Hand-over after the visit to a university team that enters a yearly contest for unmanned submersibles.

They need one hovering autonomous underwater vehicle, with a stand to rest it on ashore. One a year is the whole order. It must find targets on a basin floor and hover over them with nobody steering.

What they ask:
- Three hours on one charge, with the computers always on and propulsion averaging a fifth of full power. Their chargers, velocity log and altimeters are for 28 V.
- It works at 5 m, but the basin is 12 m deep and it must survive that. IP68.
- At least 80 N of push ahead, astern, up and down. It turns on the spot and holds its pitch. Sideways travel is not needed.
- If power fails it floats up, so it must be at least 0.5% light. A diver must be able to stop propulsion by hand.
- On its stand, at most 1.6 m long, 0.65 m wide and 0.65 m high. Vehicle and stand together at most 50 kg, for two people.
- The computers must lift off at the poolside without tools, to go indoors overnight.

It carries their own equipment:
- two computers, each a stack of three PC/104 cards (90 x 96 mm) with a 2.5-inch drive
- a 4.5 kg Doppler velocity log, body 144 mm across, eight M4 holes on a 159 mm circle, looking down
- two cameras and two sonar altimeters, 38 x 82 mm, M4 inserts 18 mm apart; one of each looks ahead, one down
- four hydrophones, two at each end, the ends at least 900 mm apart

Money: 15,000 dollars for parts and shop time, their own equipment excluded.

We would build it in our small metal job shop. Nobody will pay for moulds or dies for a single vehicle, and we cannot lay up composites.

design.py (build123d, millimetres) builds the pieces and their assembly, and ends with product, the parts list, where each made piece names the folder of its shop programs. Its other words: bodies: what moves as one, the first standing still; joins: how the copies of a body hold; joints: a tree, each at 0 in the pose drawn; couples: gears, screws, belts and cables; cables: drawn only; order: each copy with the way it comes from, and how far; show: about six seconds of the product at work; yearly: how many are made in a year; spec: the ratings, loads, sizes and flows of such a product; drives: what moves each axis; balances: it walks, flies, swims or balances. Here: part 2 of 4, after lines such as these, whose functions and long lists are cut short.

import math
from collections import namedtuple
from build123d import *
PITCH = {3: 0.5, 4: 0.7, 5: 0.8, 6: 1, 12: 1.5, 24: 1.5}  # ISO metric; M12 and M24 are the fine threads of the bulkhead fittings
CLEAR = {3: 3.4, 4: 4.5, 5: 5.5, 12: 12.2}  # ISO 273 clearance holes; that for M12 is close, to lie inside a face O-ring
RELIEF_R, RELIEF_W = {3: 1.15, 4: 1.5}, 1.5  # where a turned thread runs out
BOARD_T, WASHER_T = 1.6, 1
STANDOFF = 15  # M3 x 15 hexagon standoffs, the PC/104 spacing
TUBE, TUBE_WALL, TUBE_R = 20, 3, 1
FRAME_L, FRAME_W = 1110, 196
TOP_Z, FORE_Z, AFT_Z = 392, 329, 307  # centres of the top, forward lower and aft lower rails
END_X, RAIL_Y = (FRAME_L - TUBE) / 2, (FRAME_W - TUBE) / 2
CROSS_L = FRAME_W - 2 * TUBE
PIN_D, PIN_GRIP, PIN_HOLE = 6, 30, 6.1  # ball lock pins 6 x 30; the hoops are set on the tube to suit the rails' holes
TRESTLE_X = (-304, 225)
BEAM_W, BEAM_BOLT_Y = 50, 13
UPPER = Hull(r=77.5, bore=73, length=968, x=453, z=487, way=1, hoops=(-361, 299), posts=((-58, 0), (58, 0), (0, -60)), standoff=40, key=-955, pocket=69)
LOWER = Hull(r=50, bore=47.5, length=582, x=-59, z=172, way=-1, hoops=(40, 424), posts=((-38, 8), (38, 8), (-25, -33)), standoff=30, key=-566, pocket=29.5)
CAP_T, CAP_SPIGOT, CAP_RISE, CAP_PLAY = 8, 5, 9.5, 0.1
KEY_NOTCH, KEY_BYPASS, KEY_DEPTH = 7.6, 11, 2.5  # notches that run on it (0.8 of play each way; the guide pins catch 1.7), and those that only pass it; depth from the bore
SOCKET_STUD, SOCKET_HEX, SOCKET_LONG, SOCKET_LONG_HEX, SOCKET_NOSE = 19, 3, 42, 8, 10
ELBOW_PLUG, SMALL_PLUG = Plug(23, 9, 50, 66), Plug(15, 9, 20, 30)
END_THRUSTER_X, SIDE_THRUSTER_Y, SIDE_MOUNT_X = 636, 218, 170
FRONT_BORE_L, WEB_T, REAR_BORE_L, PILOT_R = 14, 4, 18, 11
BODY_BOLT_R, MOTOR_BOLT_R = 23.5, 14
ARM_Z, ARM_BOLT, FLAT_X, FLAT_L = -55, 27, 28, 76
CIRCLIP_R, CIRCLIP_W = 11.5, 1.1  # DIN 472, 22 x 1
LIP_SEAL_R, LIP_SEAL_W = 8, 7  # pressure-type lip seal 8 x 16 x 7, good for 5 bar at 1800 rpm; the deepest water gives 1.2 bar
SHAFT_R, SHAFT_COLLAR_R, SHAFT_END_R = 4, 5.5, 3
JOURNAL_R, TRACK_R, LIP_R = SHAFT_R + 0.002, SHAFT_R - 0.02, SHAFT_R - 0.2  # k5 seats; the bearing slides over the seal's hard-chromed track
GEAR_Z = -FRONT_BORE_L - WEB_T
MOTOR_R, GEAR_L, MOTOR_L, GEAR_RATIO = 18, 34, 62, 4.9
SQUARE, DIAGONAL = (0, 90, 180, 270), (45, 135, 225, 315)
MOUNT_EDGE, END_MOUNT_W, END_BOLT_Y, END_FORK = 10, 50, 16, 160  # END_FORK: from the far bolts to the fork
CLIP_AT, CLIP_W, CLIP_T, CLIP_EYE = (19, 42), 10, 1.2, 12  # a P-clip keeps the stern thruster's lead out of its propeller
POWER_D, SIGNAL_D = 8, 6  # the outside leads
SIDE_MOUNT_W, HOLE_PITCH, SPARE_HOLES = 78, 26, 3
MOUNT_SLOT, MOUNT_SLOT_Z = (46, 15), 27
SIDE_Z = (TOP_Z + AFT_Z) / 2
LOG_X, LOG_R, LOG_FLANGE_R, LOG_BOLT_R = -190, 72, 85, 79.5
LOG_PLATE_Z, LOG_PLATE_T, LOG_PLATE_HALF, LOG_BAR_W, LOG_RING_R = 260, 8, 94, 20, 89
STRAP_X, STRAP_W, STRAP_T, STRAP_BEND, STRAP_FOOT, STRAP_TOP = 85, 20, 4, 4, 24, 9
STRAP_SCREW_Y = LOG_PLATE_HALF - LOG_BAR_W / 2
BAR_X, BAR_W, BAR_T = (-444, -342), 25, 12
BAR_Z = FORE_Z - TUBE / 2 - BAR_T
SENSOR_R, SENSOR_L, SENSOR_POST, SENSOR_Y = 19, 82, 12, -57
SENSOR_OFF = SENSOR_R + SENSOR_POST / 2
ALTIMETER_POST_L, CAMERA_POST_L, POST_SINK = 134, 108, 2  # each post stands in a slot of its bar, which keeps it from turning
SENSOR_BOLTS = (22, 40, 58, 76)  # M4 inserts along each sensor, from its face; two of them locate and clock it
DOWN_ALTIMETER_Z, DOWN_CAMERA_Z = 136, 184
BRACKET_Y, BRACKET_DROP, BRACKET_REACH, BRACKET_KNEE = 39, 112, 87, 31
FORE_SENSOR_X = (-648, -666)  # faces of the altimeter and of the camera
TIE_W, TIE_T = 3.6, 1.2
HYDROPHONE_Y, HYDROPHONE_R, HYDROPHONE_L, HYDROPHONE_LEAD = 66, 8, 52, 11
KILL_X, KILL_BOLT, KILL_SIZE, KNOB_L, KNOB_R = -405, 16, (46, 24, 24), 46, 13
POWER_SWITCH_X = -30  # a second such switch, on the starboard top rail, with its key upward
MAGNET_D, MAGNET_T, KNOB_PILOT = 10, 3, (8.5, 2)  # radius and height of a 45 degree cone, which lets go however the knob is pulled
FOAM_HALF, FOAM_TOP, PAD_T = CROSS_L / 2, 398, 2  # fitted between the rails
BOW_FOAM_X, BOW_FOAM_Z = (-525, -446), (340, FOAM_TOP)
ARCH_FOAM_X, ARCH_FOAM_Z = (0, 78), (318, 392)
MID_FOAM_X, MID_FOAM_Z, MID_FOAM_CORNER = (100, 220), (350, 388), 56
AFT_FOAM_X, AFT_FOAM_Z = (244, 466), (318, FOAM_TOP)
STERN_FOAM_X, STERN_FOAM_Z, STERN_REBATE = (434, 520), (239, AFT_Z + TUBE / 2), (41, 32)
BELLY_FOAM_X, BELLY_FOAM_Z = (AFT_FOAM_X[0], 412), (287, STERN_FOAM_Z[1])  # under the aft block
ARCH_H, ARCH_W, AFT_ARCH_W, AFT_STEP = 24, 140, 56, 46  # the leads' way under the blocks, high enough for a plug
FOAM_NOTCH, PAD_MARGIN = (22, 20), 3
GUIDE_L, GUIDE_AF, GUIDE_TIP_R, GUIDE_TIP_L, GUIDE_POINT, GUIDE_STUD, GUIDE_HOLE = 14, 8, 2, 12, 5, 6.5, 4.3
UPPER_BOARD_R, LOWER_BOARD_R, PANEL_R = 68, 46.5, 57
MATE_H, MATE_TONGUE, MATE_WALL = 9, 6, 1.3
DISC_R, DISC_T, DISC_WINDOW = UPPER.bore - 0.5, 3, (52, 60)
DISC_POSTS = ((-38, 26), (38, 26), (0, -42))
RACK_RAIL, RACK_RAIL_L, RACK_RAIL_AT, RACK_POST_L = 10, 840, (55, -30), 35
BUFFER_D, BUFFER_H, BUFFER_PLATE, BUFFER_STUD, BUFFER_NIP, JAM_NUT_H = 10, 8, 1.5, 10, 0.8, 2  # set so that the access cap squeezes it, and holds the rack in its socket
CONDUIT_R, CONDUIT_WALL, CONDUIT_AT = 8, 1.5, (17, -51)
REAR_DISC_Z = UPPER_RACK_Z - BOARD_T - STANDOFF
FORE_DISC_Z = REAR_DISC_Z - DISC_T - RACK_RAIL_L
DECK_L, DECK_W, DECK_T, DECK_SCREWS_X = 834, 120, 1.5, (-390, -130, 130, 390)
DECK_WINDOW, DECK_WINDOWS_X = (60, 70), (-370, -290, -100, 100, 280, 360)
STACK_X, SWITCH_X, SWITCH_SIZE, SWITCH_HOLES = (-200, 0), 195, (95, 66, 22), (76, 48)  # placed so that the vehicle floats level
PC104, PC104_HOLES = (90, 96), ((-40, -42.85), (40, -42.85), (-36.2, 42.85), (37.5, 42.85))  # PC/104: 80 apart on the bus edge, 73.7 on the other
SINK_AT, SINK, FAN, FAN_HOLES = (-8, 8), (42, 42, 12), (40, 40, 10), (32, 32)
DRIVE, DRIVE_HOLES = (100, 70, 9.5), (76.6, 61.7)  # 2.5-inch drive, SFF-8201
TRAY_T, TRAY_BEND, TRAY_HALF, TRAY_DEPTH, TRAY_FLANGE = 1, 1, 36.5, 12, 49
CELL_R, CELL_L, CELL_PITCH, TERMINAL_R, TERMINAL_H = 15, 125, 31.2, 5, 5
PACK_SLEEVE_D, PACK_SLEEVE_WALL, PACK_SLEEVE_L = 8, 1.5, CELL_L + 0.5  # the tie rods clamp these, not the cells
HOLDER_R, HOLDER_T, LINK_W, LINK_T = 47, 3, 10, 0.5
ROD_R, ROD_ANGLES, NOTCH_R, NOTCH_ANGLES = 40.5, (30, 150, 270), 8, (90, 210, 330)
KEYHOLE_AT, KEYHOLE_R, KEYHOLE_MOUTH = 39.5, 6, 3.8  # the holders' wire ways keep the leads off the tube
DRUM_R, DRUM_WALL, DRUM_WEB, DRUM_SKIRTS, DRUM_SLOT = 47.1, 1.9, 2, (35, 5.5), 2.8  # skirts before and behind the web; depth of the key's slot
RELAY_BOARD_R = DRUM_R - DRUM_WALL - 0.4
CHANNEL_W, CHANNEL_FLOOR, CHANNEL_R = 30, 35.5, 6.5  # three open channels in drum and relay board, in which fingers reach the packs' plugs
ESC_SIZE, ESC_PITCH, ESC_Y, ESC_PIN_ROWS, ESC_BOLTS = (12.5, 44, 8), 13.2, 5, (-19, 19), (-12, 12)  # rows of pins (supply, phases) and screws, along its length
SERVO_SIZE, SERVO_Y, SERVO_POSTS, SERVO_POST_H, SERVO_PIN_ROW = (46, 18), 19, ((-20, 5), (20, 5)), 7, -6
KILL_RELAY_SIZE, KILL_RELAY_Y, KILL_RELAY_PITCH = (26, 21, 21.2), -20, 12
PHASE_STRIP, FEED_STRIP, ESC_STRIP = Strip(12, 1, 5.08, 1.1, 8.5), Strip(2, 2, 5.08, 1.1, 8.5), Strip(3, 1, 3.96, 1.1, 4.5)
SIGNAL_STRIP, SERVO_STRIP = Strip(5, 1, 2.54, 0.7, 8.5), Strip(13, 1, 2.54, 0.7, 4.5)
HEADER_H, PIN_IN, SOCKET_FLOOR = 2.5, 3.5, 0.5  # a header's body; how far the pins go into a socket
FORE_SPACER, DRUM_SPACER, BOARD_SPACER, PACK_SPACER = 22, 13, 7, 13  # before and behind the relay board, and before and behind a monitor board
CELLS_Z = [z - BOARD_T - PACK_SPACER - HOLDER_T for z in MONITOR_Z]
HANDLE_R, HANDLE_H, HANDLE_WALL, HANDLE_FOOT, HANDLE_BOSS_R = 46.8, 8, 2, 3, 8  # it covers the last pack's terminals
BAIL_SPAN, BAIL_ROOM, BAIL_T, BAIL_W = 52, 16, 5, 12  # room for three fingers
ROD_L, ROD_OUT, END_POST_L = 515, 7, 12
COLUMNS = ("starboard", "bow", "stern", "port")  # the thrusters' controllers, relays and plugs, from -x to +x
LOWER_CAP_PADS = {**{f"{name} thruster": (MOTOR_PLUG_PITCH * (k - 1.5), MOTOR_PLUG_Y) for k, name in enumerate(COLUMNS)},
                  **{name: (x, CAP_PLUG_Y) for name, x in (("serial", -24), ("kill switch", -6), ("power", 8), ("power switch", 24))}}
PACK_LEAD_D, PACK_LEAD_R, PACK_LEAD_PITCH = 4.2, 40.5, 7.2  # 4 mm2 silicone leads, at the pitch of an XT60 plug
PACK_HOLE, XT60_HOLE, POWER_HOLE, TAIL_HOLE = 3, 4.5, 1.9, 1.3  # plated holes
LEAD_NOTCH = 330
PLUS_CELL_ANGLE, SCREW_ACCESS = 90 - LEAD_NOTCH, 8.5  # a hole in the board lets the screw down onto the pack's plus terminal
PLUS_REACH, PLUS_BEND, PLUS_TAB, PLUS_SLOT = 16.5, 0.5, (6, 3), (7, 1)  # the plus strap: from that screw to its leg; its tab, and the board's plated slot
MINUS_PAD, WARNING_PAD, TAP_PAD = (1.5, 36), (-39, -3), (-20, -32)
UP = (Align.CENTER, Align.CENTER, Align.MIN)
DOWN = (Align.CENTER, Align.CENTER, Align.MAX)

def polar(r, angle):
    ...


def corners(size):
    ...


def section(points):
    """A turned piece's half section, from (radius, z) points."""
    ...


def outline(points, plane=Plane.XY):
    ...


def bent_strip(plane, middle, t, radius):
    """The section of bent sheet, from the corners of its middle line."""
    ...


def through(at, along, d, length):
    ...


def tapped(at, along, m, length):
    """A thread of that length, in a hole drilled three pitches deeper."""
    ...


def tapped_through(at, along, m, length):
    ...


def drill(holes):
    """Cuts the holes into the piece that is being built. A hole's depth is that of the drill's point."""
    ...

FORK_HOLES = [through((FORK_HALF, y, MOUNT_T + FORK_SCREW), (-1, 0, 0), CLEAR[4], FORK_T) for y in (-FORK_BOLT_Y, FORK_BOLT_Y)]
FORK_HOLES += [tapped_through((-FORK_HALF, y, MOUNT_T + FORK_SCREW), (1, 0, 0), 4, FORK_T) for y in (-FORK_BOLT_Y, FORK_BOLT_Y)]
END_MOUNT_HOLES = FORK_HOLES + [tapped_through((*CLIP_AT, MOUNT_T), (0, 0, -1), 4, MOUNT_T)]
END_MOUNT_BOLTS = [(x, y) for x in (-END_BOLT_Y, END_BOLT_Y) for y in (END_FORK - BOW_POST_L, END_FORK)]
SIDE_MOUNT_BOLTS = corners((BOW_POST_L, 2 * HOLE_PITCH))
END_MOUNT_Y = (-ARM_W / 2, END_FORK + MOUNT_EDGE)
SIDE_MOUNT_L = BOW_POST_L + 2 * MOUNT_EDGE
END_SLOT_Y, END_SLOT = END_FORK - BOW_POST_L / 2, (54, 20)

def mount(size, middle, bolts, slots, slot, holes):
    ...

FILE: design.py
def make_end_mount():
    return mount((END_MOUNT_W, END_MOUNT_Y[1] - END_MOUNT_Y[0]), (0, sum(END_MOUNT_Y) / 2), END_MOUNT_BOLTS, [(0, END_SLOT_Y)], END_SLOT, END_MOUNT_HOLES)


def make_side_mount():
    return mount((SIDE_MOUNT_L, SIDE_MOUNT_W), (0, 0), SIDE_MOUNT_BOLTS, [(-MOUNT_SLOT_Z, 0), (MOUNT_SLOT_Z, 0)], MOUNT_SLOT, FORK_HOLES)


# ================================================================ sensor mounts
LOG_BOLTS = [polar(LOG_BOLT_R, 22.5 + 45 * k) for k in range(8)]
LOG_STRAPS = corners((2 * STRAP_X, 2 * STRAP_SCREW_Y))
LOG_PLATE_HOLES = [tapped_through((x, y, LOG_PLATE_T), (0, 0, -1), 4, LOG_PLATE_T) for x, y in LOG_BOLTS]
LOG_PLATE_HOLES += [tapped_through((x, y, LOG_PLATE_T), (0, 0, -1), 5, LOG_PLATE_T) for x, y in LOG_STRAPS]


def make_log_plate():
    with BuildPart() as plate:
        with BuildSketch():
            Circle(LOG_RING_R)
            with Locations((0, -STRAP_SCREW_Y), (0, STRAP_SCREW_Y)):
                RectangleRounded(2 * STRAP_X + STRAP_W, LOG_BAR_W, 2)
            Circle(LOG_R + 0.5, mode=Mode.SUBTRACT)
        extrude(amount=LOG_PLATE_T)
        drill(LOG_PLATE_HOLES)
    return plate.part


STRAP_DROP, STRAP_SCREW = FORE_Z - LOG_PLATE_Z, FRAME_W / 2 - STRAP_SCREW_Y


def make_log_strap():
    """The origin lies on the rail's face, at the bolt."""
    sole = -STRAP_DROP - STRAP_T / 2
    middle = [(-STRAP_T / 2, STRAP_TOP), (-STRAP_T / 2, sole), (STRAP_FOOT, sole)]
    with BuildPart() as strap:
        extrude(bent_strip(Plane.YZ, middle, STRAP_T, STRAP_BEND), STRAP_W / 2, both=True)
        drill([through((0, 0, 0), (0, -1, 0), CLEAR[5], STRAP_T), through((0, STRAP_SCREW, -STRAP_DROP), (0, 0, -1), CLEAR[5], STRAP_T)])
    return strap.part


BAR_HOLES = [through((0, y, BAR_T), (0, 0, -1), CLEAR[5], BAR_T) for y in (-RAIL_Y, SENSOR_Y, RAIL_Y)]
POST_SLOT, POST_TOP = SENSOR_POST + 0.1, BAR_Z + POST_SINK


def sensor_post_holes(face, bolts):
    """face: the height at which the sensor's face hangs."""
    return [tapped((0, 0, 0), (0, 0, -1), 5, 12)] + [through((SENSOR_POST / 2, 0, face + z - POST_TOP), (-1, 0, 0), CLEAR[4], SENSOR_POST) for z in bolts]


SENSOR_SCREWS = (SENSOR_BOLTS[2:], SENSOR_BOLTS[1:3], SENSOR_BOLTS[:2], SENSOR_BOLTS[1:3])  # altimeter and camera, looking down and looking forward
ALTIMETER_POST_HOLES, CAMERA_POST_HOLES = sensor_post_holes(DOWN_ALTIMETER_Z, SENSOR_SCREWS[0]), sensor_post_holes(DOWN_CAMERA_Z, SENSOR_SCREWS[1])


def make_sensor_bar():
    with BuildPart() as bar:
        Box(BAR_W, FRAME_W, BAR_T, align=UP)
        with Locations((0, SENSOR_Y, 0)):
            Box(BAR_W, POST_SLOT, POST_SINK, align=UP, mode=Mode.SUBTRACT)
        drill(BAR_HOLES)
    return bar.part


def sensor_post(length, holes):
    with BuildPart() as post:
        Box(SENSOR_POST, SENSOR_POST, length, align=DOWN)
        drill(holes)
    return post.part


def make_altimeter_post():
    return sensor_post(ALTIMETER_POST_L, ALTIMETER_POST_HOLES)


def make_camera_post():
    return sensor_post(CAMERA_POST_L, CAMERA_POST_HOLES)


BRACKET_HOLES = [through((0, 0, 0), (-1, 0, 0), CLEAR[5], SENSOR_POST)]
BRACKET_HOLES += [through((FORE_SENSOR_X[0] + FRAME_L / 2 + z, -BRACKET_DROP, SENSOR_POST / 2), (0, 0, -1), CLEAR[4], SENSOR_POST) for z in SENSOR_SCREWS[2]]


def make_bow_bracket():
    """Bolted to the front of the bow's lower member; its step under the member keeps it from turning."""
    w, half, knee, low = SENSOR_POST, TUBE / 2, -BRACKET_KNEE, -BRACKET_DROP
    points = [(0, half), (-w, half), (-w, -half), (knee - w, -half - 20), (knee - w, low + w / 2), (-BRACKET_REACH, low + w / 2), (-BRACKET_REACH, low - w / 2),
              (knee, low - w / 2), (knee, -half - 27), (-8, -half - w), (w, -half - w), (w, -half), (0, -half)]
    with BuildPart() as bracket:
        extrude(outline(points), w / 2, both=True)
        drill(BRACKET_HOLES)
    return bracket.part


KNOB_OUTSIDE = [(KNOB_PILOT[0] - KNOB_PILOT[1], KNOB_PILOT[1]), (KNOB_PILOT[0], 0), (KNOB_R, 0), (KNOB_R, -24), (KNOB_R - 6, -KNOB_L)]


def make_kill_knob():
    floor = KNOB_PILOT[1] - MAGNET_T
    with BuildPart() as knob:
        revolve(section([(0, floor), (MAGNET_D / 2 + 0.05, floor), (MAGNET_D / 2 + 0.05, KNOB_PILOT[1]), *KNOB_OUTSIDE, (0, -KNOB_L)]), Axis.Z)
    return knob.part


# ================================================================ trim foam
def span(ends):
    return ends[1] - ends[0]


def foam_block(xs, zs, arch=0):
    with BuildPart() as block:
        Box(span(xs), 2 * FOAM_HALF, span(zs), align=UP)
        if arch:
            Box(span(xs), arch, ARCH_H, align=UP, mode=Mode.SUBTRACT)
    return block.part


def make_bow_foam():
    return foam_block(BOW_FOAM_X, BOW_FOAM_Z)


def make_arch_foam():
    return foam_block(ARCH_FOAM_X, ARCH_FOAM_Z, ARCH_W)


def make_belly_foam():
    return foam_block(BELLY_FOAM_X, BELLY_FOAM_Z)


def make_stern_foam():
    with BuildPart() as block:
        add(foam_block(STERN_FOAM_X, STERN_FOAM_Z))
        with GridLocations(0, 2 * FOAM_HALF - STERN_REBATE[0], 1, 2):
            Box(span(STERN_FOAM_X), *STERN_REBATE, align=UP, mode=Mode.SUBTRACT)
    return block.part


MID_FOAM_SIDE = [(span(MID_FOAM_X), FOAM_HALF), (MID_FOAM_CORNER, FOAM_HALF), (0, FOAM_HALF - MID_FOAM_CORNER)]  # the cut corners let leads down
MID_FOAM_PLAN = MID_FOAM_SIDE + [(x, -y) for x, y in reversed(MID_FOAM_SIDE)]
NOTCH_X = UPPER.hoops[1] - sum(AFT_FOAM_X) / 2


def make_mid_foam():
    with BuildPart() as block:
        extrude(outline(MID_FOAM_PLAN), span(MID_FOAM_Z), dir=(0, 0, 1))
    return block.part


def make_aft_foam():
    with BuildPart() as block:
        add(foam_block(AFT_FOAM_X, AFT_FOAM_Z, AFT_ARCH_W))
        with Locations(((AFT_STEP - span(AFT_FOAM_X)) / 2, 0, 0)):  # the leads on the lower rails turn in here
            Box(AFT_STEP, 2 * FOAM_HALF, ARCH_H, align=UP, mode=Mode.SUBTRACT)
        with Locations((NOTCH_X, 0, span(AFT_FOAM_Z))):  # room for the saddle
            Box(FOAM_NOTCH[0], 2 * FOAM_HALF, FOAM_NOTCH[1], align=DOWN, mode=Mode.SUBTRACT)
    return block.part


PADS_X = (BOW_FOAM_X, (AFT_FOAM_X[0], UPPER.hoops[1] - FOAM_NOTCH[0] / 2), (UPPER.hoops[1] + FOAM_NOTCH[0] / 2, AFT_FOAM_X[1]))


def pad(ends):
    with BuildPart() as sheet:
        with BuildSketch():
            RectangleRounded(span(ends) - PAD_MARGIN, CROSS_L - 2 * PAD_MARGIN, PAD_MARGIN)
        extrude(amount=PAD_T)
    return sheet.part


def make_bow_pad():
    return pad(PADS_X[0])


def make_short_pad():
    return pad(PADS_X[1])


def make_long_pad():
    return pad(PADS_X[2])


# ================================================================ racks
GUIDE_TIP = [(0.4, -GUIDE_L - GUIDE_TIP_L), (GUIDE_TIP_R, GUIDE_POINT - GUIDE_L - GUIDE_TIP_L), (GUIDE_TIP_R, -GUIDE_L)]
GUIDE_STUD_END = [(1.1, GUIDE_STUD), (1.5, GUIDE_STUD - 0.4), (1.5, RELIEF_W), (RELIEF_R[3], RELIEF_W), (RELIEF_R[3], 0)]


def make_guide_pin():
    """Holds the cap's board, leads the rack onto it, and stops it."""
    with BuildPart() as pin:
        revolve(section([(0, GUIDE_TIP[0][1]), *GUIDE_TIP, *GUIDE_STUD_END[::-1], (0, GUIDE_STUD)]), Axis.Z)
        with BuildSketch():
            RegularPolygon(GUIDE_AF / 2, 6, major_radius=False)
        extrude(amount=-GUIDE_L)
    return pin.part


RODS, BOTTOM = [polar(ROD_R, a) for a in ROD_ANGLES], (270,)
CELLS = [(0, 0)] + [polar(CELL_PITCH, -60 * k) for k in range(1, 7)]  # in series, from minus to plus
RACK_RAILS = [(side * RACK_RAIL_AT[0], RACK_RAIL_AT[1]) for side in (-1, 1)]
CONDUITS = [(side * CONDUIT_AT[0], CONDUIT_AT[1]) for side in (-1, 1)]


def key_notches(hull, width, angles):
    with BuildSketch() as notches:
        with Locations(*[Rot(0, 0, a) * Pos(hull.bore - KEY_DEPTH, 0) for a in angles]):
            RectangleRounded(10, width, 0.5, align=(Align.MIN, Align.CENTER))
    return notches.sketch


def wire_notches():
    """For the other two packs' leads."""
    with BuildSketch() as notches:
        with Locations(*[polar(HOLDER_R - 2, a) for a in NOTCH_ANGLES[1:]]):
            Circle(NOTCH_R)
    return notches.sketch


def channels():
    with BuildSketch() as ways:
        with PolarLocations(CHANNEL_FLOOR, len(NOTCH_ANGLES), NOTCH_ANGLES[0]):
            RectangleRounded(CHANNEL_W, CHANNEL_W, CHANNEL_R, align=(Align.MIN, Align.CENTER))
    return ways.sketch


def keyholes():
    with BuildSketch() as ways:
        with PolarLocations(KEYHOLE_AT, len(NOTCH_ANGLES), NOTCH_ANGLES[0]):
            Circle(KEYHOLE_R)
            Rectangle(2 * KEYHOLE_R, KEYHOLE_MOUTH, align=(Align.MIN, Align.CENTER))
    return ways.sketch


def disc(r, t, holes, *notches):
    """A round board or plate; holes: {diameter: places}. The notches in the rim pass the key and the wires."""
    with BuildPart() as plate:
        with BuildSketch():
            Circle(r)
            for d, places in holes.items():
                with Locations(*places):
                    Circle(d / 2, mode=Mode.SUBTRACT)
            for notch in notches:
                add(notch, mode=Mode.SUBTRACT)
        extrude(amount=t)
    return plate.part


def pin_row(centre, count, pitch):
    return [(centre[0] + pitch * (k - (count - 1) / 2), centre[1]) for k in range(count)]


def lead_pair(angle):
    """Where a pack's plus and minus lead run, in the notch at that angle."""
    return [tuple(Vector(PACK_LEAD_R, side * PACK_LEAD_PITCH / 2).rotate(Axis.Z, angle))[:2] for side in (1, -1)]


ESCS = pin_row((0, ESC_Y), len(COLUMNS), ESC_PITCH)
ESC_SOCKETS, ESC_SCREWS = ([(x, y + step) for x, y in ESCS for step in steps] for steps in (ESC_PIN_ROWS, ESC_BOLTS))
PHASE_SOCKET, FEED_SOCKETS, SIGNAL_SOCKETS = (0, PHASE_STRIP.pitch / 2), ((-18.5, -25.5), (18.5, -25.5)), ((-28.5, 17), (28.5, 17))
SERVO_SOCKET, SERVO_BOLTS = (0, SERVO_Y + SERVO_PIN_ROW), [(x, y + SERVO_Y) for x, y in SERVO_POSTS]
PLUS_SCREW = polar(CELL_PITCH, PLUS_CELL_ANGLE)
PLUS_PAD = (PLUS_SCREW[0] + PLUS_REACH, PLUS_SCREW[1])


def make_upper_cap_board():
    return disc(UPPER_BOARD_R, BOARD_T, {3.2: UPPER.posts})


def make_lower_cap_board():
    """It lies turned over, so its x runs against the hull's."""
    pins = [hole for name in COLUMNS for hole in pin_row(LOWER_CAP_PADS[f"{name} thruster"], 3, 3.5)]  # MR30 sockets
    holes = {d: [(-x, y) for x, y in places] for d, places in ((3.2, LOWER.posts), (POWER_HOLE, pins))}
    return disc(LOWER_BOARD_R, BOARD_T, holes, key_notches(LOWER, KEY_BYPASS, BOTTOM))


def make_upper_rack_board():
    return disc(UPPER_BOARD_R, BOARD_T, {GUIDE_HOLE: UPPER.posts, 3.2: DISC_POSTS})


def make_lower_rack_board():
    holes = {4.3: [*LOWER.posts, *RODS], 3.2: SERVO_BOLTS, XT60_HOLE: [pad for angle in NOTCH_ANGLES[1:] for pad in lead_pair(angle)],
             TAIL_HOLE: pin_row(PHASE_SOCKET, PHASE_STRIP.columns, PHASE_STRIP.pitch), POWER_HOLE: [(0, KILL_RELAY_Y + side * KILL_RELAY_PITCH / 2) for side in (-1, 1)]}
    return disc(LOWER_BOARD_R, BOARD_T, holes, key_notches(LOWER, KEY_BYPASS, BOTTOM))


def make_panel_board():
    return disc(PANEL_R, BOARD_T, {3.2: DISC_POSTS})

def make_relay_board():
    return disc(RELAY_BOARD_R, BOARD_T, {4.3: RODS}, channels())


def make_monitor_board():
    """It lies turned over, so its x runs against that of its pads."""
    holes = {d: [(-x, y) for x, y in places] for d, places in ((4.3, RODS), (SCREW_ACCESS, [PLUS_SCREW]), (PACK_HOLE, [MINUS_PAD, *lead_pair(NOTCH_ANGLES[0])]))}
    with BuildSketch() as slot:
        with Locations((-PLUS_PAD[0], PLUS_PAD[1])):
            SlotOverall(*PLUS_SLOT, rotation=90)
    return disc(LOWER_BOARD_R, BOARD_T, holes, slot.sketch, wire_notches(), key_notches(LOWER, KEY_BYPASS, ROD_ANGLES))


def make_cell_holder():
    return disc(HOLDER_R, HOLDER_T, {CLEAR[4]: RODS, 2 * TERMINAL_R + 0.3: CELLS}, keyholes(), key_notches(LOWER, KEY_BYPASS, ROD_ANGLES))


DRUM_ENDS, DRUM_BORE_R = (DRUM_SKIRTS[0], -DRUM_WEB - DRUM_SKIRTS[1]), DRUM_R - DRUM_WALL
DRUM_OUTSIDE = [(DRUM_R - 0.8, DRUM_ENDS[0]), (DRUM_R, DRUM_ENDS[0] - 0.8), (DRUM_R, DRUM_ENDS[1] + 0.8), (DRUM_R - 0.8, DRUM_ENDS[1])]
DRUM_HOLES = [through((x, y, 0), (0, 0, -1), d, DRUM_WEB) for d, places in ((CLEAR[4], RODS), (CLEAR[3], ESC_SCREWS)) for x, y in places]


def make_controller_drum():
    """The web's fore face lies at z = 0."""
    fore, aft = DRUM_ENDS
    ways = Pos(0, 0, aft) * channels()
    with BuildPart() as drum:
        revolve(section([(0, 0), (DRUM_BORE_R, 0), (DRUM_BORE_R, fore), *DRUM_OUTSIDE, (DRUM_BORE_R, aft), (DRUM_BORE_R, -DRUM_WEB), (0, -DRUM_WEB)]), Axis.Z)
        with Locations((0, -DRUM_R, aft)):
            Box(KEY_NOTCH, 2 * DRUM_SLOT, fore - aft, align=UP, mode=Mode.SUBTRACT)
        extrude(ways, fore - aft, dir=(0, 0, 1), mode=Mode.SUBTRACT)
        drill(DRUM_HOLES)
    return drum.part


def make_rack_handle():
    """A cover over the last pack's terminals, with a bail. Its three feet are clamped on the tie rods."""
    key = key_notches(LOWER, KEY_BYPASS, BOTTOM)
    with BuildPart() as handle:
        Cylinder(HANDLE_R, HANDLE_H, align=UP)
        with BuildSketch():
            Circle(HANDLE_R - HANDLE_WALL)
            with Locations(*RODS):
                Circle(HANDLE_BOSS_R, mode=Mode.SUBTRACT)
        extrude(amount=HANDLE_H - HANDLE_WALL, mode=Mode.SUBTRACT)
        with BuildSketch(Plane.XY.offset(HANDLE_FOOT)):  # seats of the rod posts
            with PolarLocations(ROD_R + HANDLE_BOSS_R, len(RODS), ROD_ANGLES[0]):
                SlotCenterToCenter(2 * HANDLE_BOSS_R, 2 * (HANDLE_BOSS_R - HANDLE_WALL))
        extrude(amount=HANDLE_H, mode=Mode.SUBTRACT)
        with Locations(*RODS):
            Cylinder(CLEAR[4] / 2, HANDLE_FOOT, align=UP, mode=Mode.SUBTRACT)
        extrude(key, HANDLE_H, dir=(0, 0, 1), mode=Mode.SUBTRACT)
        with BuildSketch(Plane.XZ) as bail:
            with Locations((0, HANDLE_H)):
                Rectangle(BAIL_SPAN + 2 * BAIL_T, BAIL_ROOM + BAIL_T, align=(Align.CENTER, Align.MIN))
                fillet(bail.vertices().group_by(Axis.Y)[-1], 2 * BAIL_T)
                RectangleRounded(BAIL_SPAN, BAIL_ROOM, BAIL_T, align=(Align.CENTER, Align.MIN), mode=Mode.SUBTRACT)
        extrude(amount=BAIL_W / 2, both=True)
    return handle.part


def make_cell_link():
    with BuildPart() as link:
        with BuildSketch():
            SlotCenterToCenter(CELL_PITCH, LINK_W)
            with GridLocations(CELL_PITCH, 0, 2, 1):
                Circle(CLEAR[4] / 2, mode=Mode.SUBTRACT)
        extrude(amount=LINK_T)
    return link.part


PLUS_RISE = HOLDER_T + PACK_SPACER - TERMINAL_H  # from the terminal to the board


def make_plus_strap():
    """Its shoulders stand on the monitor board, and its tab is soldered in the slot. The origin lies on the cell's terminal."""
    middle = [(-LINK_W / 2, LINK_T / 2), (PLUS_REACH, LINK_T / 2), (PLUS_REACH, PLUS_RISE + PLUS_TAB[1])]
    with BuildPart() as strap:
        extrude(bent_strip(Plane.XZ, middle, LINK_T, PLUS_BEND), LINK_W / 2, both=True)
        with Locations((PLUS_REACH, 0, PLUS_RISE)), GridLocations(0, LINK_W + PLUS_TAB[0], 1, 2):
            Box(LINK_W, LINK_W, PLUS_TAB[1], align=UP, mode=Mode.SUBTRACT)
        Cylinder(CLEAR[4] / 2, LINK_T, align=UP, mode=Mode.SUBTRACT)
    return strap.part


def make_pack_sleeve():
    with BuildPart() as sleeve:
        with BuildSketch():
            Circle(PACK_SLEEVE_D / 2)
            Circle(PACK_SLEEVE_D / 2 - PACK_SLEEVE_WALL, mode=Mode.SUBTRACT)
        extrude(amount=PACK_SLEEVE_L)
    return sleeve.part


def make_rack_disc():
    with BuildPart() as plate:
        add(disc(DISC_R, DISC_T, {CLEAR[4]: RACK_RAILS, CLEAR[3]: DISC_POSTS, 2 * CONDUIT_R + 0.2: CONDUITS}, key_notches(UPPER, KEY_NOTCH, BOTTOM)))
        with BuildSketch():
            with Locations((0, 16)):
                RectangleRounded(*DISC_WINDOW, 10)
        extrude(amount=DISC_T, mode=Mode.SUBTRACT)
    return plate.part


RACK_RAIL_HOLES = [tapped((side * RACK_RAIL_L / 2, 0, 0), (-side, 0, 0), 4, 9) for side in (-1, 1)]
RACK_RAIL_HOLES += [tapped_through((x, 0, RACK_RAIL / 2), (0, 0, -1), 3, RACK_RAIL) for x in DECK_SCREWS_X]


def make_rack_rail():
    with BuildPart() as rail:
        Box(RACK_RAIL_L, RACK_RAIL, RACK_RAIL)
        drill(RACK_RAIL_HOLES)
    return rail.part


DECK_SCREWS = [(x, y) for x in DECK_SCREWS_X for y, _ in RACK_RAILS]
STACK_BOLTS = [(at + x, y) for at in STACK_X for x, y in PC104_HOLES]
SWITCH_BOLTS = [(SWITCH_X + x, y) for x, y in corners(SWITCH_HOLES)]


def make_rack_deck():
    with BuildPart() as deck:
        with BuildSketch():
            RectangleRounded(DECK_L, DECK_W, 3)
            with Locations(*DECK_SCREWS, *STACK_BOLTS, *SWITCH_BOLTS):
                Circle(CLEAR[3] / 2, mode=Mode.SUBTRACT)
            with Locations(*[(x, 0) for x in DECK_WINDOWS_X]):
                RectangleRounded(*DECK_WINDOW, 10, mode=Mode.SUBTRACT)
        extrude(amount=DECK_T)
    return deck.part


def make_drive_tray():
    """A hat section; its flanges lie under the deck, at z = 0."""
    half = [(TRAY_FLANGE, -TRAY_T / 2), (TRAY_HALF + TRAY_T / 2, -TRAY_T / 2), (TRAY_HALF + TRAY_T / 2, -TRAY_DEPTH - TRAY_T / 2)]
    middle = half + [(-y, z) for y, z in reversed(half)]
    with BuildPart() as tray:
        extrude(bent_strip(Plane.YZ, middle, TRAY_T, TRAY_BEND), DRIVE[0] / 2, both=True)
        drill([through((x, y, 0), (0, 0, -1), CLEAR[3], TRAY_T) for x, y in PC104_HOLES])
        drill([through((x, y, -TRAY_DEPTH), (0, 0, -1), CLEAR[3], TRAY_T) for x, y in corners(DRIVE_HOLES)])
    return tray.part


CONDUIT_L = RACK_RAIL_L + 2 * DISC_T


def make_conduit():
    with BuildPart() as tube:
        with BuildSketch():
            Circle(CONDUIT_R)
            Circle(CONDUIT_R - CONDUIT_WALL, mode=Mode.SUBTRACT)
        extrude(amount=CONDUIT_L)
    return tube.part


# ================================================================ bought parts, drawn to their sizes
SOCKET_HEAD = {3: (5.5, 2.5), 4: (7, 3), 5: (8.5, 4)}  # ISO 4762: head, key
BUTTON_HEAD = {3: (5.7, 1.65, 2), 4: (7.6, 2.2, 2.5), 5: (9.5, 2.75, 3)}  # ISO 7380: head, height, key
NUT = {3: (5.5, 2.4), 4: (7, 3.2), 5: (8, 4.7), 6: (10, 4.8), 12: (15, 5)}  # across flats, height of the hexagon


def hexagon(af, z=0):
    with BuildSketch(Plane.XY.offset(z)) as flat:
        RegularPolygon(af / 2, 6, major_radius=False)
    return flat.sketch


def screw(m, length, head, key):
    """head: its half section, from the shank outward and up to the top."""
    top, tip = head[-1][1], 0.12 * m
    with BuildPart() as part:
        revolve(section([(0, -length), (m / 2 - tip, -length), (m / 2, tip - length), *head, (0, top)]), Axis.Z)
        extrude(hexagon(key, top), -0.45 * m, mode=Mode.SUBTRACT)
    return part.part


def make_socket_screw(m, length):
    d, key = SOCKET_HEAD[m]
    return screw(m, length, [(m / 2, 0), (d / 2, 0), (d / 2, 0.9 * m), (d / 2 - 0.1 * m, m)], key)


def make_button_screw(m, length):
    d, h, key = BUTTON_HEAD[m]
    return screw(m, length, [(m / 2, 0), (d / 2, 0), (d / 2, 0.15 * h), (0.44 * d, 0.5 * h), (0.32 * d, h)], key)


def make_countersunk_screw():
    return screw(3, 12, [(1.5, -1.86), (3.36, 0)], 2)


def make_set_screw():
    return screw(4, 5, [(2, 0)], 2)


def make_nut(m, insert=0, thin=0):
    af, h = NUT[m][0], thin or NUT[m][1]
    with BuildPart() as nut:
        extrude(hexagon(af), h)
        Cylinder(0.46 * af, h + insert, align=UP)
        Cylinder(m / 2, h + insert, align=UP, mode=Mode.SUBTRACT)
    return nut.part


def make_dome_nut():
    """DIN 986: a nylon ring under the dome locks it, since the shaft turns both ways."""
    with BuildPart() as nut:
        extrude(hexagon(NUT[6][0]), NUT[6][1])
        Cylinder(4.75, 8.25, align=UP)
        with Locations((0, 0, 8.25)):
            Sphere(4.75)
        Cylinder(3, 9, align=UP, mode=Mode.SUBTRACT)
    return nut.part


def make_standoff(m, length, stud=0):
    af, depth, undercut = NUT[m][0], standoff_thread(m, length, stud), 1.5 * PITCH[m]
    with BuildPart() as post:
        Cylinder(0.59 * af, length, align=UP)
        chamfer(post.edges().filter_by(GeomType.CIRCLE), 0.08 * af)
        with BuildSketch():
            RegularPolygon(af / 2, 6, major_radius=False, rotation=30)
        extrude(amount=length, mode=Mode.INTERSECT)
        with Locations((0, 0, length - depth), *[(0, 0, 0)] * (not stud)):
            Cylinder(m / 2, depth, align=UP, mode=Mode.SUBTRACT)
        if stud:
            Cylinder(m / 2 - 0.65 * PITCH[m], undercut, align=DOWN)
            with Locations((0, 0, -undercut)):
                Cylinder(m / 2, stud - undercut, align=DOWN)
            chamfer(post.edges().group_by(Axis.Z)[0], 0.6 * PITCH[m])
    return post.part


def standoff_thread(m, length, stud):
    return stud or min(length / 2, 2.5 * m)


def make_sleeve(outside, bore, length):
    with BuildPart() as sleeve:
        Cylinder(outside / 2, length, align=UP)
        if bore:
            Cylinder(bore / 2, length, align=UP, mode=Mode.SUBTRACT)
    return sleeve.part


def make_tie_rod():
    with BuildPart() as rod:
        Cylinder(2, ROD_L, align=DOWN)
    return rod.part


def make_o_ring(bore, cord):
    with BuildPart() as ring:
        Torus((bore + cord) / 2, cord / 2)
    return ring.part


def make_circlip():
    """DIN 472, 22 x 1."""
    with BuildPart() as ring:
        with BuildSketch():
            Circle(CIRCLIP_R)
            with Locations((0, -0.5)):
                Circle(CIRCLIP_R - 2, mode=Mode.SUBTRACT)
            with Locations((-4.3, -8.2), (4.3, -8.2)):
                Circle(1.9)
                Circle(1, mode=Mode.SUBTRACT)
            Rectangle(5.1, 2 * CIRCLIP_R, align=(Align.CENTER, Align.MAX), mode=Mode.SUBTRACT)
        extrude(amount=1)
    return ring.part


def make_lip_seal():
    """The open side with the spring, +z, faces the water."""
    r, h, w = LIP_R, LIP_SEAL_R - LIP_R, LIP_SEAL_W
    case = [(0.93, 0), (1, 0.1), (1, 0.9), (0.93, 1), (0.8, 1), (0.8, 0.28)]
    lip = [(0.3, 0.28), (0.25, 0.42), (0.3, 0.56), (0.3, 0.95), (0.23, 0.95), (0, 0.76), (0, 0.68), (0.2, 0.28), (0.22, 0)]
    with BuildPart() as seal:
        revolve(section([(r + a * h, b * w) for a, b in case] + [(r + a * w, b * w) for a, b in lip]), Axis.Z)
    return seal.part


GEAR_HOLES = [tapped((*polar(MOTOR_BOLT_R, a), 0), (0, 0, -1), 3, 7) for a in DIAGONAL]
GEAR_FLAT = SHAFT_R - 1


def make_gearhead_case():
    with BuildPart() as case:
        revolve(section([(4.1, 2), (PILOT_R, 2), (PILOT_R, 0), (MOTOR_R, 0), (MOTOR_R, -GEAR_L), (15, -GEAR_L), (15, -14), (4.1, -14)]), Axis.Z)
        drill(GEAR_HOLES)
    return case.part


def make_gearhead_carrier():
    """Output shaft, carrier and three planets."""
    with BuildPart() as carrier:
        revolve(section([(0, -GEAR_Z), (SHAFT_R - 0.4, -GEAR_Z), (SHAFT_R, -GEAR_Z - 0.4), (SHAFT_R, -14.1), (14, -14.1), (14, -20), (0, -20)]), Axis.Z)
        with Locations((0, 0, -20)), PolarLocations(9.4, 3):
            Cylinder(5.4, 11, align=DOWN)
        with Locations((GEAR_FLAT, 0, -GEAR_Z)):
            Box(2, 2 * SHAFT_R, 12, align=(Align.MIN, Align.CENTER, Align.MAX), mode=Mode.SUBTRACT)
    return carrier.part


def make_motor_stator():
    front, back = -GEAR_L, -GEAR_L - MOTOR_L
    with BuildPart() as stator:
        revolve(section([(2.55, front), (MOTOR_R, front), (MOTOR_R, back + 1), (MOTOR_R - 1, back), (0, back), (0, back + 2), (2.55, back + 2),
                         (2.55, back + 8), (9, back + 8), (9, front - 8), (2.55, front - 8)]), Axis.Z)
    return stator.part


def make_motor_rotor():
    """Magnet, shaft and sun pinion."""
    front, back = -GEAR_L, -GEAR_L - MOTOR_L
    with BuildPart() as rotor:
        revolve(section([(0, -21), (3.8, -21), (3.8, -31), (2.5, -31), (2.5, front - 8.1), (8.5, front - 8.1), (8.5, back + 8.1), (2.5, back + 8.1), (2.5, back + 3), (0, back + 3)]), Axis.Z)
    return rotor.part


def make_socket(height=SOCKET_HEX, flats=SOCKET_HEX):
    """A wet-mate bulkhead socket, M12 x 1.5, which seals on the cap with an O-ring of its own. flats: the height of its hexagon."""
    with BuildPart() as socket:
        Cylinder(6, SOCKET_STUD, align=DOWN)
        extrude(hexagon(17), flats)
        if height > flats:
            waist = height - 9
            revolve(section([(0, flats), (11, flats), (12, flats + 1), (12, waist - 1), (11, waist), (11, waist + 2), (12, waist + 3), (12, height - 2), (10, height), (0, height)]), Axis.Z)
        Cylinder(5, height + SOCKET_NOSE, align=UP)
        chamfer(socket.edges().sort_by(Axis.Z)[-1], 1)
    return socket.part


def make_blanking_plug():
    with BuildPart() as plug:
        Cylinder(SMALL_PLUG.d / 2, 2 * SMALL_PLUG.height, align=UP)
        fillet(plug.edges().sort_by(Axis.Z)[-1], 3)
        Cylinder(4.85, SOCKET_NOSE + 0.5, align=UP, mode=Mode.SUBTRACT)
    return plug.part


def make_relief_valve():
    """Opens at 0.3 bar, and holds a venting cell's 4 litres a second under 1 bar. Its knob is pulled to bleed the hull before a cap is undone,
    and takes a hand pump's adapter, to prove the seals by vacuum before a dive. It is drawn shut."""
    with BuildPart() as valve:
        revolve(section([(0, -SOCKET_STUD), (6, -SOCKET_STUD), (6, 0), (9, 0), (9, 11), (8, 12), (2, 12), (2, 15), (5, 15), (5, 17), (4, 18), (0, 18)]), Axis.Z)
        extrude(hexagon(19), 5)
        Cylinder(4, SOCKET_STUD, align=DOWN, mode=Mode.SUBTRACT)
        with Locations(*[Rot(0, 0, a) * Pos(9, 0, 8) * Rot(0, 90, 0) for a in SQUARE]):  # outlets
            Cylinder(2.25, 3, align=DOWN, mode=Mode.SUBTRACT)
    return valve.part


SIGHT_STUD, SIGHT_HEAD, SIGHT_BORE, SIGHT_PANE = 12, 7, 17, (20, 5)


def make_sight_glass():
    """A screw-in window before the panel's lamps."""
    with BuildPart() as plug:
        Cylinder(12, SIGHT_STUD, align=DOWN)
        extrude(hexagon(30), SIGHT_HEAD)
        Cylinder(SIGHT_BORE / 2, 2 * SIGHT_STUD, mode=Mode.SUBTRACT)
        Cylinder(SIGHT_PANE[0] / 2, SIGHT_PANE[1], align=UP, mode=Mode.SUBTRACT)
    return plug.part


def make_splice(size):
    """Poured round a lead that runs along z."""
    r, neck, half = size.d / 2, size.bore / 2 + 1, size.length / 2
    with BuildPart() as splice:
        revolve(section([(size.bore / 2, -half), (neck, -half), (r, size.d - half), (r, half - 2 * size.d), (r - 2, half - 1.7 * size.d), (r - 2, half - size.d / 2),
                         (neck, half), (size.bore / 2, half)]), Axis.Z)
        for z in size.seams:
            revolve(section([(r, z - 1), (r - 0.7, z), (r, z + 1)]), Axis.Z, mode=Mode.SUBTRACT)
    return splice.part


def make_plug(size, head_round=1.5):
    """A moulded right-angle plug; its tail points along x."""
    r = size.d / 2
    with BuildPart() as plug:
        with BuildSketch(Plane.XY.offset(size.height)) as half:
            add(outline([(-r, 0), (-r, r), (size.body, r), (size.tail, 5), (size.tail, 0)]))
            fillet(half.vertices().sort_by_distance((-r, r))[0], head_round)
        revolve(axis=Axis((0, 0, size.height), (1, 0, 0)))
        Cylinder(min(r - 0.5, 9), size.height, align=UP)
        split(bisect_by=Plane.XY, keep=Keep.TOP)
        Cylinder(4.85, SOCKET_NOSE + 0.5, align=UP, mode=Mode.SUBTRACT)  # 3% under the socket's nose
    return plug.part


def make_lock_pin():
    """Ball lock pin with a round handle, dished about its release button."""
    tip, r = -PIN_GRIP - 7, PIN_D / 2
    with BuildPart() as pin:
        revolve(section([(0, tip), (r - 0.9, tip), (r, tip + 0.9), (r, 0), (5, 0), (5, 10), (8, 12), (9, 13), (9, 16), (7.5, 17.5),
                         (6.5, 17.5), (5, 15.5), (3, 15.5), (3, 20.5), (2.5, 21), (0, 21)]), Axis.Z)
        with Locations(*[(side * (r - 0.6), 0, -PIN_GRIP - 1.1) for side in (-1, 1)]):
            Sphere(1.1)
    return pin.part


LOG_DEPTH, LOG_TOP, LOG_FLANGE_T, LOG_BEAM = 121, 62, 10, 30  # below and above the flange's seat; the beams lean 30 degrees


def make_velocity_log():
    with BuildPart() as log:
        revolve(section([(0, -LOG_DEPTH - 14), (LOG_R, -LOG_DEPTH - 14), (LOG_R, 0), (LOG_FLANGE_R, 0), (LOG_FLANGE_R, LOG_FLANGE_T), (LOG_R - 2, LOG_FLANGE_T),
                         (LOG_R - 2, LOG_TOP - 12), (LOG_R + 1, LOG_TOP - 12), (LOG_R + 1, LOG_TOP - 2), (LOG_R - 1, LOG_TOP), (0, LOG_TOP)]), Axis.Z)
        with Locations(*[Rot(0, 0, a) * Pos(42, 0, 3 - LOG_DEPTH) * Rot(0, 180 - LOG_BEAM, 0) for a in SQUARE]):  # four transducers
            Box(120, 160, 40, align=UP, mode=Mode.SUBTRACT)
            Cylinder(23, 1.5, align=UP)
        with Locations(Plane((0, 0, LOG_TOP + 7), z_dir=(1, 0, 0))):  # its plug
            Cylinder(9, 40, align=UP)
        drill([through((x, y, LOG_FLANGE_T), (0, 0, -1), CLEAR[4], LOG_FLANGE_T) for x, y in LOG_BOLTS])
    return log.part


GLAND_L, ALTIMETER_SEAMS, SEAM = 16, (7, 72), 0.6  # the seams of the transducer's face and of the back cap
SENSOR_THREADS = [tapped((SENSOR_R, 0, z), (-1, 0, 0), 4, 9) for z in SENSOR_BOLTS]


def sensor_back():
    return [(SENSOR_R, SENSOR_L - 2), (SENSOR_R - 2, SENSOR_L), (9, SENSOR_L), (9, SENSOR_L + 8), (5, SENSOR_L + GLAND_L), (0, SENSOR_L + GLAND_L)]


def make_altimeter():
    seams = [point for z in ALTIMETER_SEAMS for point in ((SENSOR_R, z - SEAM), (SENSOR_R - SEAM, z), (SENSOR_R, z + SEAM))]
    with BuildPart() as sonar:
        revolve(section([(0, 0), (SENSOR_R - 2, 0), (SENSOR_R, 2), *seams, *sensor_back()]), Axis.Z)
        drill(SENSOR_THREADS)
    return sonar.part


def make_camera():
    with BuildPart() as camera:
        revolve(section([(0, 2), (14, 2), (15, 0), (24, 0), (25, 1), (25, 12), (SENSOR_R, 12), *sensor_back()]), Axis.Z)
        with Locations((0, 0, 12)), PolarLocations(22.2, 6, 30):
            Cylinder(2.5, 3, align=UP)
        drill(SENSOR_THREADS)
    return camera.part


def make_cable_tie(r, bar):
    """Drawn closed round a sensor or splice of radius r, and the square bar at its +x side."""
    half, far = bar / 2, r + bar
    side = [(r, half)] * (r < half) + [(far, half)]
    touch = polar(r, math.degrees(math.atan2(half, side[0][0]) + math.acos(r / math.hypot(*side[0]))))
    with BuildPart() as tie:
        with BuildSketch():
            with BuildLine():
                Polyline(touch, *side, *[(x, -y) for x, y in reversed([touch, *side])])
                ThreePointArc((touch[0], -touch[1]), (-r, 0), touch)
            bundle = make_face()
            offset(amount=TIE_T)
            with Locations(Rot(0, 0, 80) * Pos(r + 2.5, 0)):  # the ratchet head
                Rectangle(4, 6)
            add(bundle, mode=Mode.SUBTRACT)
        extrude(amount=TIE_W / 2, both=True)
    return tie.part


HYDROPHONE_HOLES = [tapped((0, 0, 0), (0, 0, 1), 5, 12)]


def make_hydrophone():
    with BuildPart() as unit:
        Cylinder(HYDROPHONE_R, HYDROPHONE_L, align=UP)
        fillet(unit.edges().sort_by(Axis.Z)[-1], HYDROPHONE_R - 1)
        with Locations(Plane((0, 0, HYDROPHONE_LEAD), z_dir=(1, 0, 0))):
            Cylinder(4.5, HYDROPHONE_R + 4, align=UP)
        drill(HYDROPHONE_HOLES)
    return unit.part


KILL_HOLES = [tapped((x, -KILL_SIZE[1] / 2, 0), (0, 1, 0), 5, 12) for x in (-KILL_BOLT, KILL_BOLT)]


def make_kill_switch():
    """A sealed magnet switch: it is closed while the knob's magnet clings in its cup."""
    with BuildPart() as switch:
        Box(*KILL_SIZE)
        fillet(switch.edges().filter_by(Axis.Y), 3)
        with Locations((0, 0, -KILL_SIZE[2] / 2)):
            Cone(KNOB_PILOT[0] + 0.2, KNOB_PILOT[0] + 0.2 - KNOB_PILOT[1], KNOB_PILOT[1], align=UP, mode=Mode.SUBTRACT)
        with Locations((0, 0, KILL_SIZE[2] / 2)):
            Cylinder(5, 6, align=UP)
        drill(KILL_HOLES)
    return switch.part


def make_mate_socket(size):
    with BuildPart() as socket:
        Box(*size, MATE_H, align=UP)
        with Locations((0, 0, MATE_H)):
            Box(size[0] - 2 * MATE_WALL, size[1] - 2 * MATE_WALL, MATE_TONGUE + 0.5, align=DOWN, mode=Mode.SUBTRACT)
    return socket.part


def pin_grid(strip):
    return GridLocations(strip.pitch, strip.pitch, strip.columns, strip.rows)


def pin_length(strip, gap):
    """Across the gap between two boards, and into the socket."""
    return gap - strip.height + PIN_IN


def make_mate_plug(size, tails=False):
    """tails: the pins of its upper row go on through the rack board, into the relay board's socket."""
    with BuildPart() as plug:
        Box(*size, GUIDE_L - MATE_H - 0.2, align=UP)
        Box(size[0] - 3, size[1] - 2 * MATE_WALL, GUIDE_L - MATE_H + MATE_TONGUE, align=UP)  # its two rows of contacts wipe the socket's
        chamfer(plug.edges().group_by(Axis.Z)[-1], 1)
        if tails:
            with Locations(PHASE_SOCKET), pin_grid(PHASE_STRIP):
                Cylinder(PHASE_STRIP.pin / 2, pin_length(PHASE_STRIP, BOARD_T + FORE_SPACER), align=DOWN)
    return plug.part


def make_pin_header(strip):
    with BuildPart() as header:
        Box(strip.columns * strip.pitch, strip.rows * strip.pitch, HEADER_H, align=UP)
        with pin_grid(strip):
            Cylinder(strip.pin / 2, pin_length(strip, FORE_SPACER), align=UP)
    return header.part


def make_pin_socket(strip):
    with BuildPart() as socket:
        Box(strip.columns * strip.pitch, strip.rows * strip.pitch, strip.height, align=UP)
        with Locations((0, 0, strip.height)), pin_grid(strip):
            CounterSinkHole(strip.pin / 2, strip.pin, strip.height - SOCKET_FLOOR, 90)
    return socket.part


def pc104_card(parts):
    """parts: (x, y, length, width, height) of what stands on it."""
    with BuildPart() as card:
        Box(*PC104, BOARD_T, align=UP)
        with Locations(*PC104_HOLES):
            Cylinder(1.6, BOARD_T, align=UP, mode=Mode.SUBTRACT)
        with Locations((0, -39, -4)):  # the stack-through bus connector
            Box(66, 10, STANDOFF + BOARD_T, align=UP)
        for x, y, *size in parts:
            with Locations((x, y, BOARD_T)):
                Box(*size, align=UP)
    return card.part


CARD_PLUG = (39, 0, 8, 40, 9)


def make_supply_card():
    return pc104_card([(-12, 6, 50, 50, 10), (24, 24, 12, 12, 10), (24, -14, 12, 12, 10), CARD_PLUG])


def make_interface_card():
    return pc104_card([(-14, 10, 28, 28, 3), (16, 16, 14, 14, 2), (16, -12, 14, 20, 2), CARD_PLUG])


SINK_TOP = BOARD_T + SINK[2]
FAN_BOLTS = [(SINK_AT[0] + x, SINK_AT[1] + y) for x, y in corners(FAN_HOLES)]
SINK_THREADS = [tapped((x, y, SINK_TOP), (0, 0, -1), 3, 7) for x, y in FAN_BOLTS]


def make_processor_card():
    """The slots of its heat sink run along the tube."""
    bare = pc104_card([(*SINK_AT, *SINK), (24, 8, 8, 60, 4), (-39, 0, 6, 46, 6), CARD_PLUG])
    with BuildPart() as card:
        add(bare)
        with Locations((*SINK_AT, SINK_TOP)), GridLocations(0, 5, 1, 8):
            Box(SINK[0], 3, 8, align=DOWN, mode=Mode.SUBTRACT)
        with Locations(*[(x, y, SINK_TOP) for x, y in FAN_BOLTS]):
            Box(8, 8, 8, align=DOWN)
        drill(SINK_THREADS)
    return card.part


def make_fan():
    with BuildPart() as fan:
        with BuildSketch():
            RectangleRounded(*FAN[:2], 4)
            Circle(FAN[0] / 2 - 1, mode=Mode.SUBTRACT)
            with Locations(*corners(FAN_HOLES)):
                Circle(CLEAR[3] / 2, mode=Mode.SUBTRACT)
        extrude(amount=FAN[2])
        Cylinder(10, FAN[2] - 1, align=UP)
        with PolarLocations(0, 2):  # struts
            with Locations((14.5, 0)):
                Box(10, 3, 1.5, align=UP)
        with Locations((0, 0, 5.5)), PolarLocations(13.5, 7):  # blades
            Box(9, 7, 0.8, rotation=(35, 0, 0))
    return fan.part


DRIVE_THREADS = [tapped((x, y, 0), (0, 0, 1), 3, 4.5) for x, y in corners(DRIVE_HOLES)]
SWITCH_THREADS = [tapped((x, y, 0), (0, 0, 1), 3, 6) for x, y in corners(SWITCH_HOLES)]
SERVO_THREADS = [tapped((x, y, 0), (0, 0, 1), 3, 5) for x, y in SERVO_POSTS]
ESC_THREADS = [tapped((0, y, 0), (0, 0, 1), 3, 5) for y in ESC_BOLTS]


def make_block(size, holes=(), radius=2):
    with BuildPart() as unit:
        Box(*size, align=UP)
        fillet(unit.edges().filter_by(Axis.Z), radius)
        if holes:
            drill(holes)
    return unit.part


def make_servo_board():
    """It stands on two posts and on its row of pins."""
    with BuildPart() as board:
        with Locations(*SERVO_POSTS):
            Cylinder(2.75, SERVO_POST_H, align=UP)
        with Locations((0, 0, SERVO_POST_H)):
            Box(*SERVO_SIZE, BOARD_T, align=UP)
            Box(24, 6, 4, align=UP)
        with Locations((0, SERVO_PIN_ROW, SERVO_POST_H)), pin_grid(SERVO_STRIP):
            Cylinder(SERVO_STRIP.pin / 2, pin_length(SERVO_STRIP, SERVO_POST_H), align=DOWN)
        drill(SERVO_THREADS)
    return board.part


def make_speed_controller():
    """A potted module on a heat plate, with a row of pins at each end."""
    with BuildPart() as module:
        Box(*ESC_SIZE, align=UP)
        fillet(module.edges().filter_by(Axis.Z), 1)
        with Locations(*[(0, y) for y in ESC_PIN_ROWS]), pin_grid(ESC_STRIP):
            Cylinder(ESC_STRIP.pin / 2, pin_length(ESC_STRIP, DRUM_SPACER), align=UP)
        drill(ESC_THREADS)
    return module.part


CELL_THREADS = [tapped((0, 0, end * (CELL_L / 2 + TERMINAL_H)), (0, 0, -end), 4, 6.5) for end in (-1, 1)]


def make_cell():
    with BuildPart() as cell:
        Cylinder(CELL_R, CELL_L)
        fillet(cell.edges().filter_by(GeomType.CIRCLE), 1)
        Cylinder(TERMINAL_R, CELL_L + 2 * TERMINAL_H)
        drill(CELL_THREADS)
    return cell.part


def make_lug(size):
    """A ring terminal for M4; its lead leaves along x."""
    neck = size.reach - 7
    with BuildPart() as lug:
        with BuildSketch():
            Circle(size.palm / 2)
            Rectangle(neck + 2, size.barrel + 1, align=(Align.MIN, Align.CENTER))
            Circle(2.15, mode=Mode.SUBTRACT)
        extrude(amount=size.t)
        with Locations(Plane((neck, 0, size.barrel / 2 + 0.05), z_dir=(1, 0, 0))):
            Cylinder(size.barrel / 2, size.reach - neck, align=UP)
    return lug.part


def make_buffer_stud():
    with BuildPart() as stud:
        Cylinder(2, BUFFER_STUD, align=UP)
        chamfer(stud.edges().sort_by(Axis.Z)[-1], 0.4)
        Cylinder(BUFFER_D / 2 - 1, BUFFER_PLATE, align=DOWN)
    return stud.part


def make_buffer():
    with BuildPart() as foot:
        Cone(0.42 * BUFFER_D, BUFFER_D / 2, BUFFER_H, align=DOWN)
        fillet(foot.edges().sort_by(Axis.Z)[0], 0.6)
        Cylinder(BUFFER_D / 2 - 1, BUFFER_PLATE, align=DOWN, mode=Mode.SUBTRACT)
    return foot.part


def make_lead_clip():
    """A P-clip, drawn shut; the origin lies under its screw."""
    r = POWER_D / 2 + CLIP_T
    with BuildPart() as clip:
        with BuildSketch(Plane.XZ):
            with Locations((CLIP_EYE, r + 0.05)):
                Circle(r)
            with Locations((-CLIP_W / 2, 0)):
                Rectangle(CLIP_EYE + CLIP_W / 2, 2 * CLIP_T, align=(Align.MIN, Align.MIN))
            with Locations((CLIP_EYE, r + 0.05)):
                Circle(POWER_D / 2, mode=Mode.SUBTRACT)
        extrude(amount=CLIP_W / 2, both=True)
        Cylinder(2.2, 2 * CLIP_T, align=UP, mode=Mode.SUBTRACT)
    return clip.part


# ================================================================ where each copy stands
X, Y, Z = Vector(1, 0, 0), Vector(0, 1, 0), Vector(0, 0, 1)
SIDES = (-1, 1)  # port, starboard


def axes(origin, x, z):
    return Plane(origin, x_dir=x, z_dir=z).location


def facing(origin, z):
    return Plane(origin, z_dir=z).location


def each(frames, *places):
    return [frame * place for frame in frames for place in places]


def spots(points, z, flip=False):
    return [Pos(x, y, z) * Rot(0, 180 * flip, 0) for x, y in points]


def hull_frame(hull):
    return axes((hull.x, 0, hull.z), Y * hull.way, X * hull.way)


def hull_ends(hull):
    return [hull_frame(hull), hull_frame(hull) * Pos(0, 0, -hull.length) * Rot(0, 180, 0)]


def ports(hull, table):
    return [hull_frame(hull) * Pos(x, y, CAP_T) * Rot(0, 0, angle) for x, y, angle in table.values()]


UPPER_AT, LOWER_AT = hull_frame(UPPER), hull_frame(LOWER)
FLIP = Rot(0, 180, 0)
THRUSTER_NAMES = ("bow", "stern", "port", "starboard")

THRUSTERS = [axes((-END_THRUSTER_X, 0, TOP_Z - END_FORK - ARM_Z), X, Z), axes((END_THRUSTER_X, 0, AFT_Z + END_FORK + ARM_Z), -X, -Z),
             *[axes((SIDE_MOUNT_X - ARM_Z, side * SIDE_THRUSTER_Y, SIDE_Z), -Y * side, X) for side in SIDES]]
ARMS = each(THRUSTERS, axes((FLAT_X, 0, ARM_Z), X, -Y))
END_MOUNTS = [axes((-FRAME_L / 2, 0, TOP_Z - END_FORK), -Y, -X), axes((FRAME_L / 2, 0, AFT_Z + END_FORK), -Y, X)]
SIDE_MOUNTS = [axes((SIDE_MOUNT_X, side * FRAME_W / 2, SIDE_Z), Z, Y * side) for side in SIDES]
UPPER_HOOPS = [axes((x, 0, UPPER.z), Y, X) for x in UPPER.hoops]
LOWER_HOOPS = [axes((x, 0, LOWER.z), -Y, X) for x in LOWER.hoops]
BEAM_BOLTS = [(x, side * BEAM_BOLT_Y) for x in TRESTLE_X for side in SIDES]
RING_Z = AFT_Z - TUBE / 2
LOG_AT = Pos(LOG_X, 0, LOG_PLATE_Z)
STRAPS = [axes((LOG_X + end * STRAP_X, side * FRAME_W / 2, FORE_Z), -X * side, Z) for end in SIDES for side in SIDES]
BRACKETS = [axes((-FRAME_L / 2, side * BRACKET_Y, AFT_Z), X, -Y) for side in SIDES]
DOWN_SENSORS = [Pos(BAR_X[0] + SENSOR_OFF, SENSOR_Y, DOWN_ALTIMETER_Z) * Rot(0, 0, 180), Pos(BAR_X[1] - SENSOR_OFF, SENSOR_Y, DOWN_CAMERA_Z)]
FORE_SENSORS = [axes((x, side * (BRACKET_Y + SENSOR_OFF), AFT_Z - BRACKET_DROP), -Y * side, X) for x, side in zip(FORE_SENSOR_X, SIDES)]
TIES = ((47, 68), (30, 68), (14, 47), (32, 49))  # along each sensor
KILL_AT = Pos(KILL_X, FRAME_W / 2 + KILL_SIZE[1] / 2, FORE_Z)
POWER_SWITCH_AT = Pos(POWER_SWITCH_X, FRAME_W / 2 + KILL_SIZE[1] / 2, TOP_Z) * FLIP
HYDROPHONES = [axes((end * END_X, side * HYDROPHONE_Y, AFT_Z + TUBE / 2), -X * end, Z) for end in SIDES for side in SIDES]
RACK_X = UPPER.x + REAR_DISC_Z - DISC_T - RACK_RAIL_L / 2
DECK_AT = Pos(RACK_X, 0, UPPER.z + RACK_RAIL_AT[1] + RACK_RAIL / 2)
STACKS = [DECK_AT * Pos(x, 0, 0) for x in STACK_X]
CARD_Z = [DECK_T + STANDOFF + k * (STANDOFF + BOARD_T) for k in range(3)]
PANEL_Z = FORE_DISC_Z - DISC_T - STANDOFF
PACKS = [LOWER_AT * Pos(0, 0, z) * Rot(0, 0, angle - LEAD_NOTCH) for angle, z in zip(NOTCH_ANGLES, CELLS_Z)]  # for the computers, and two for the thrusters
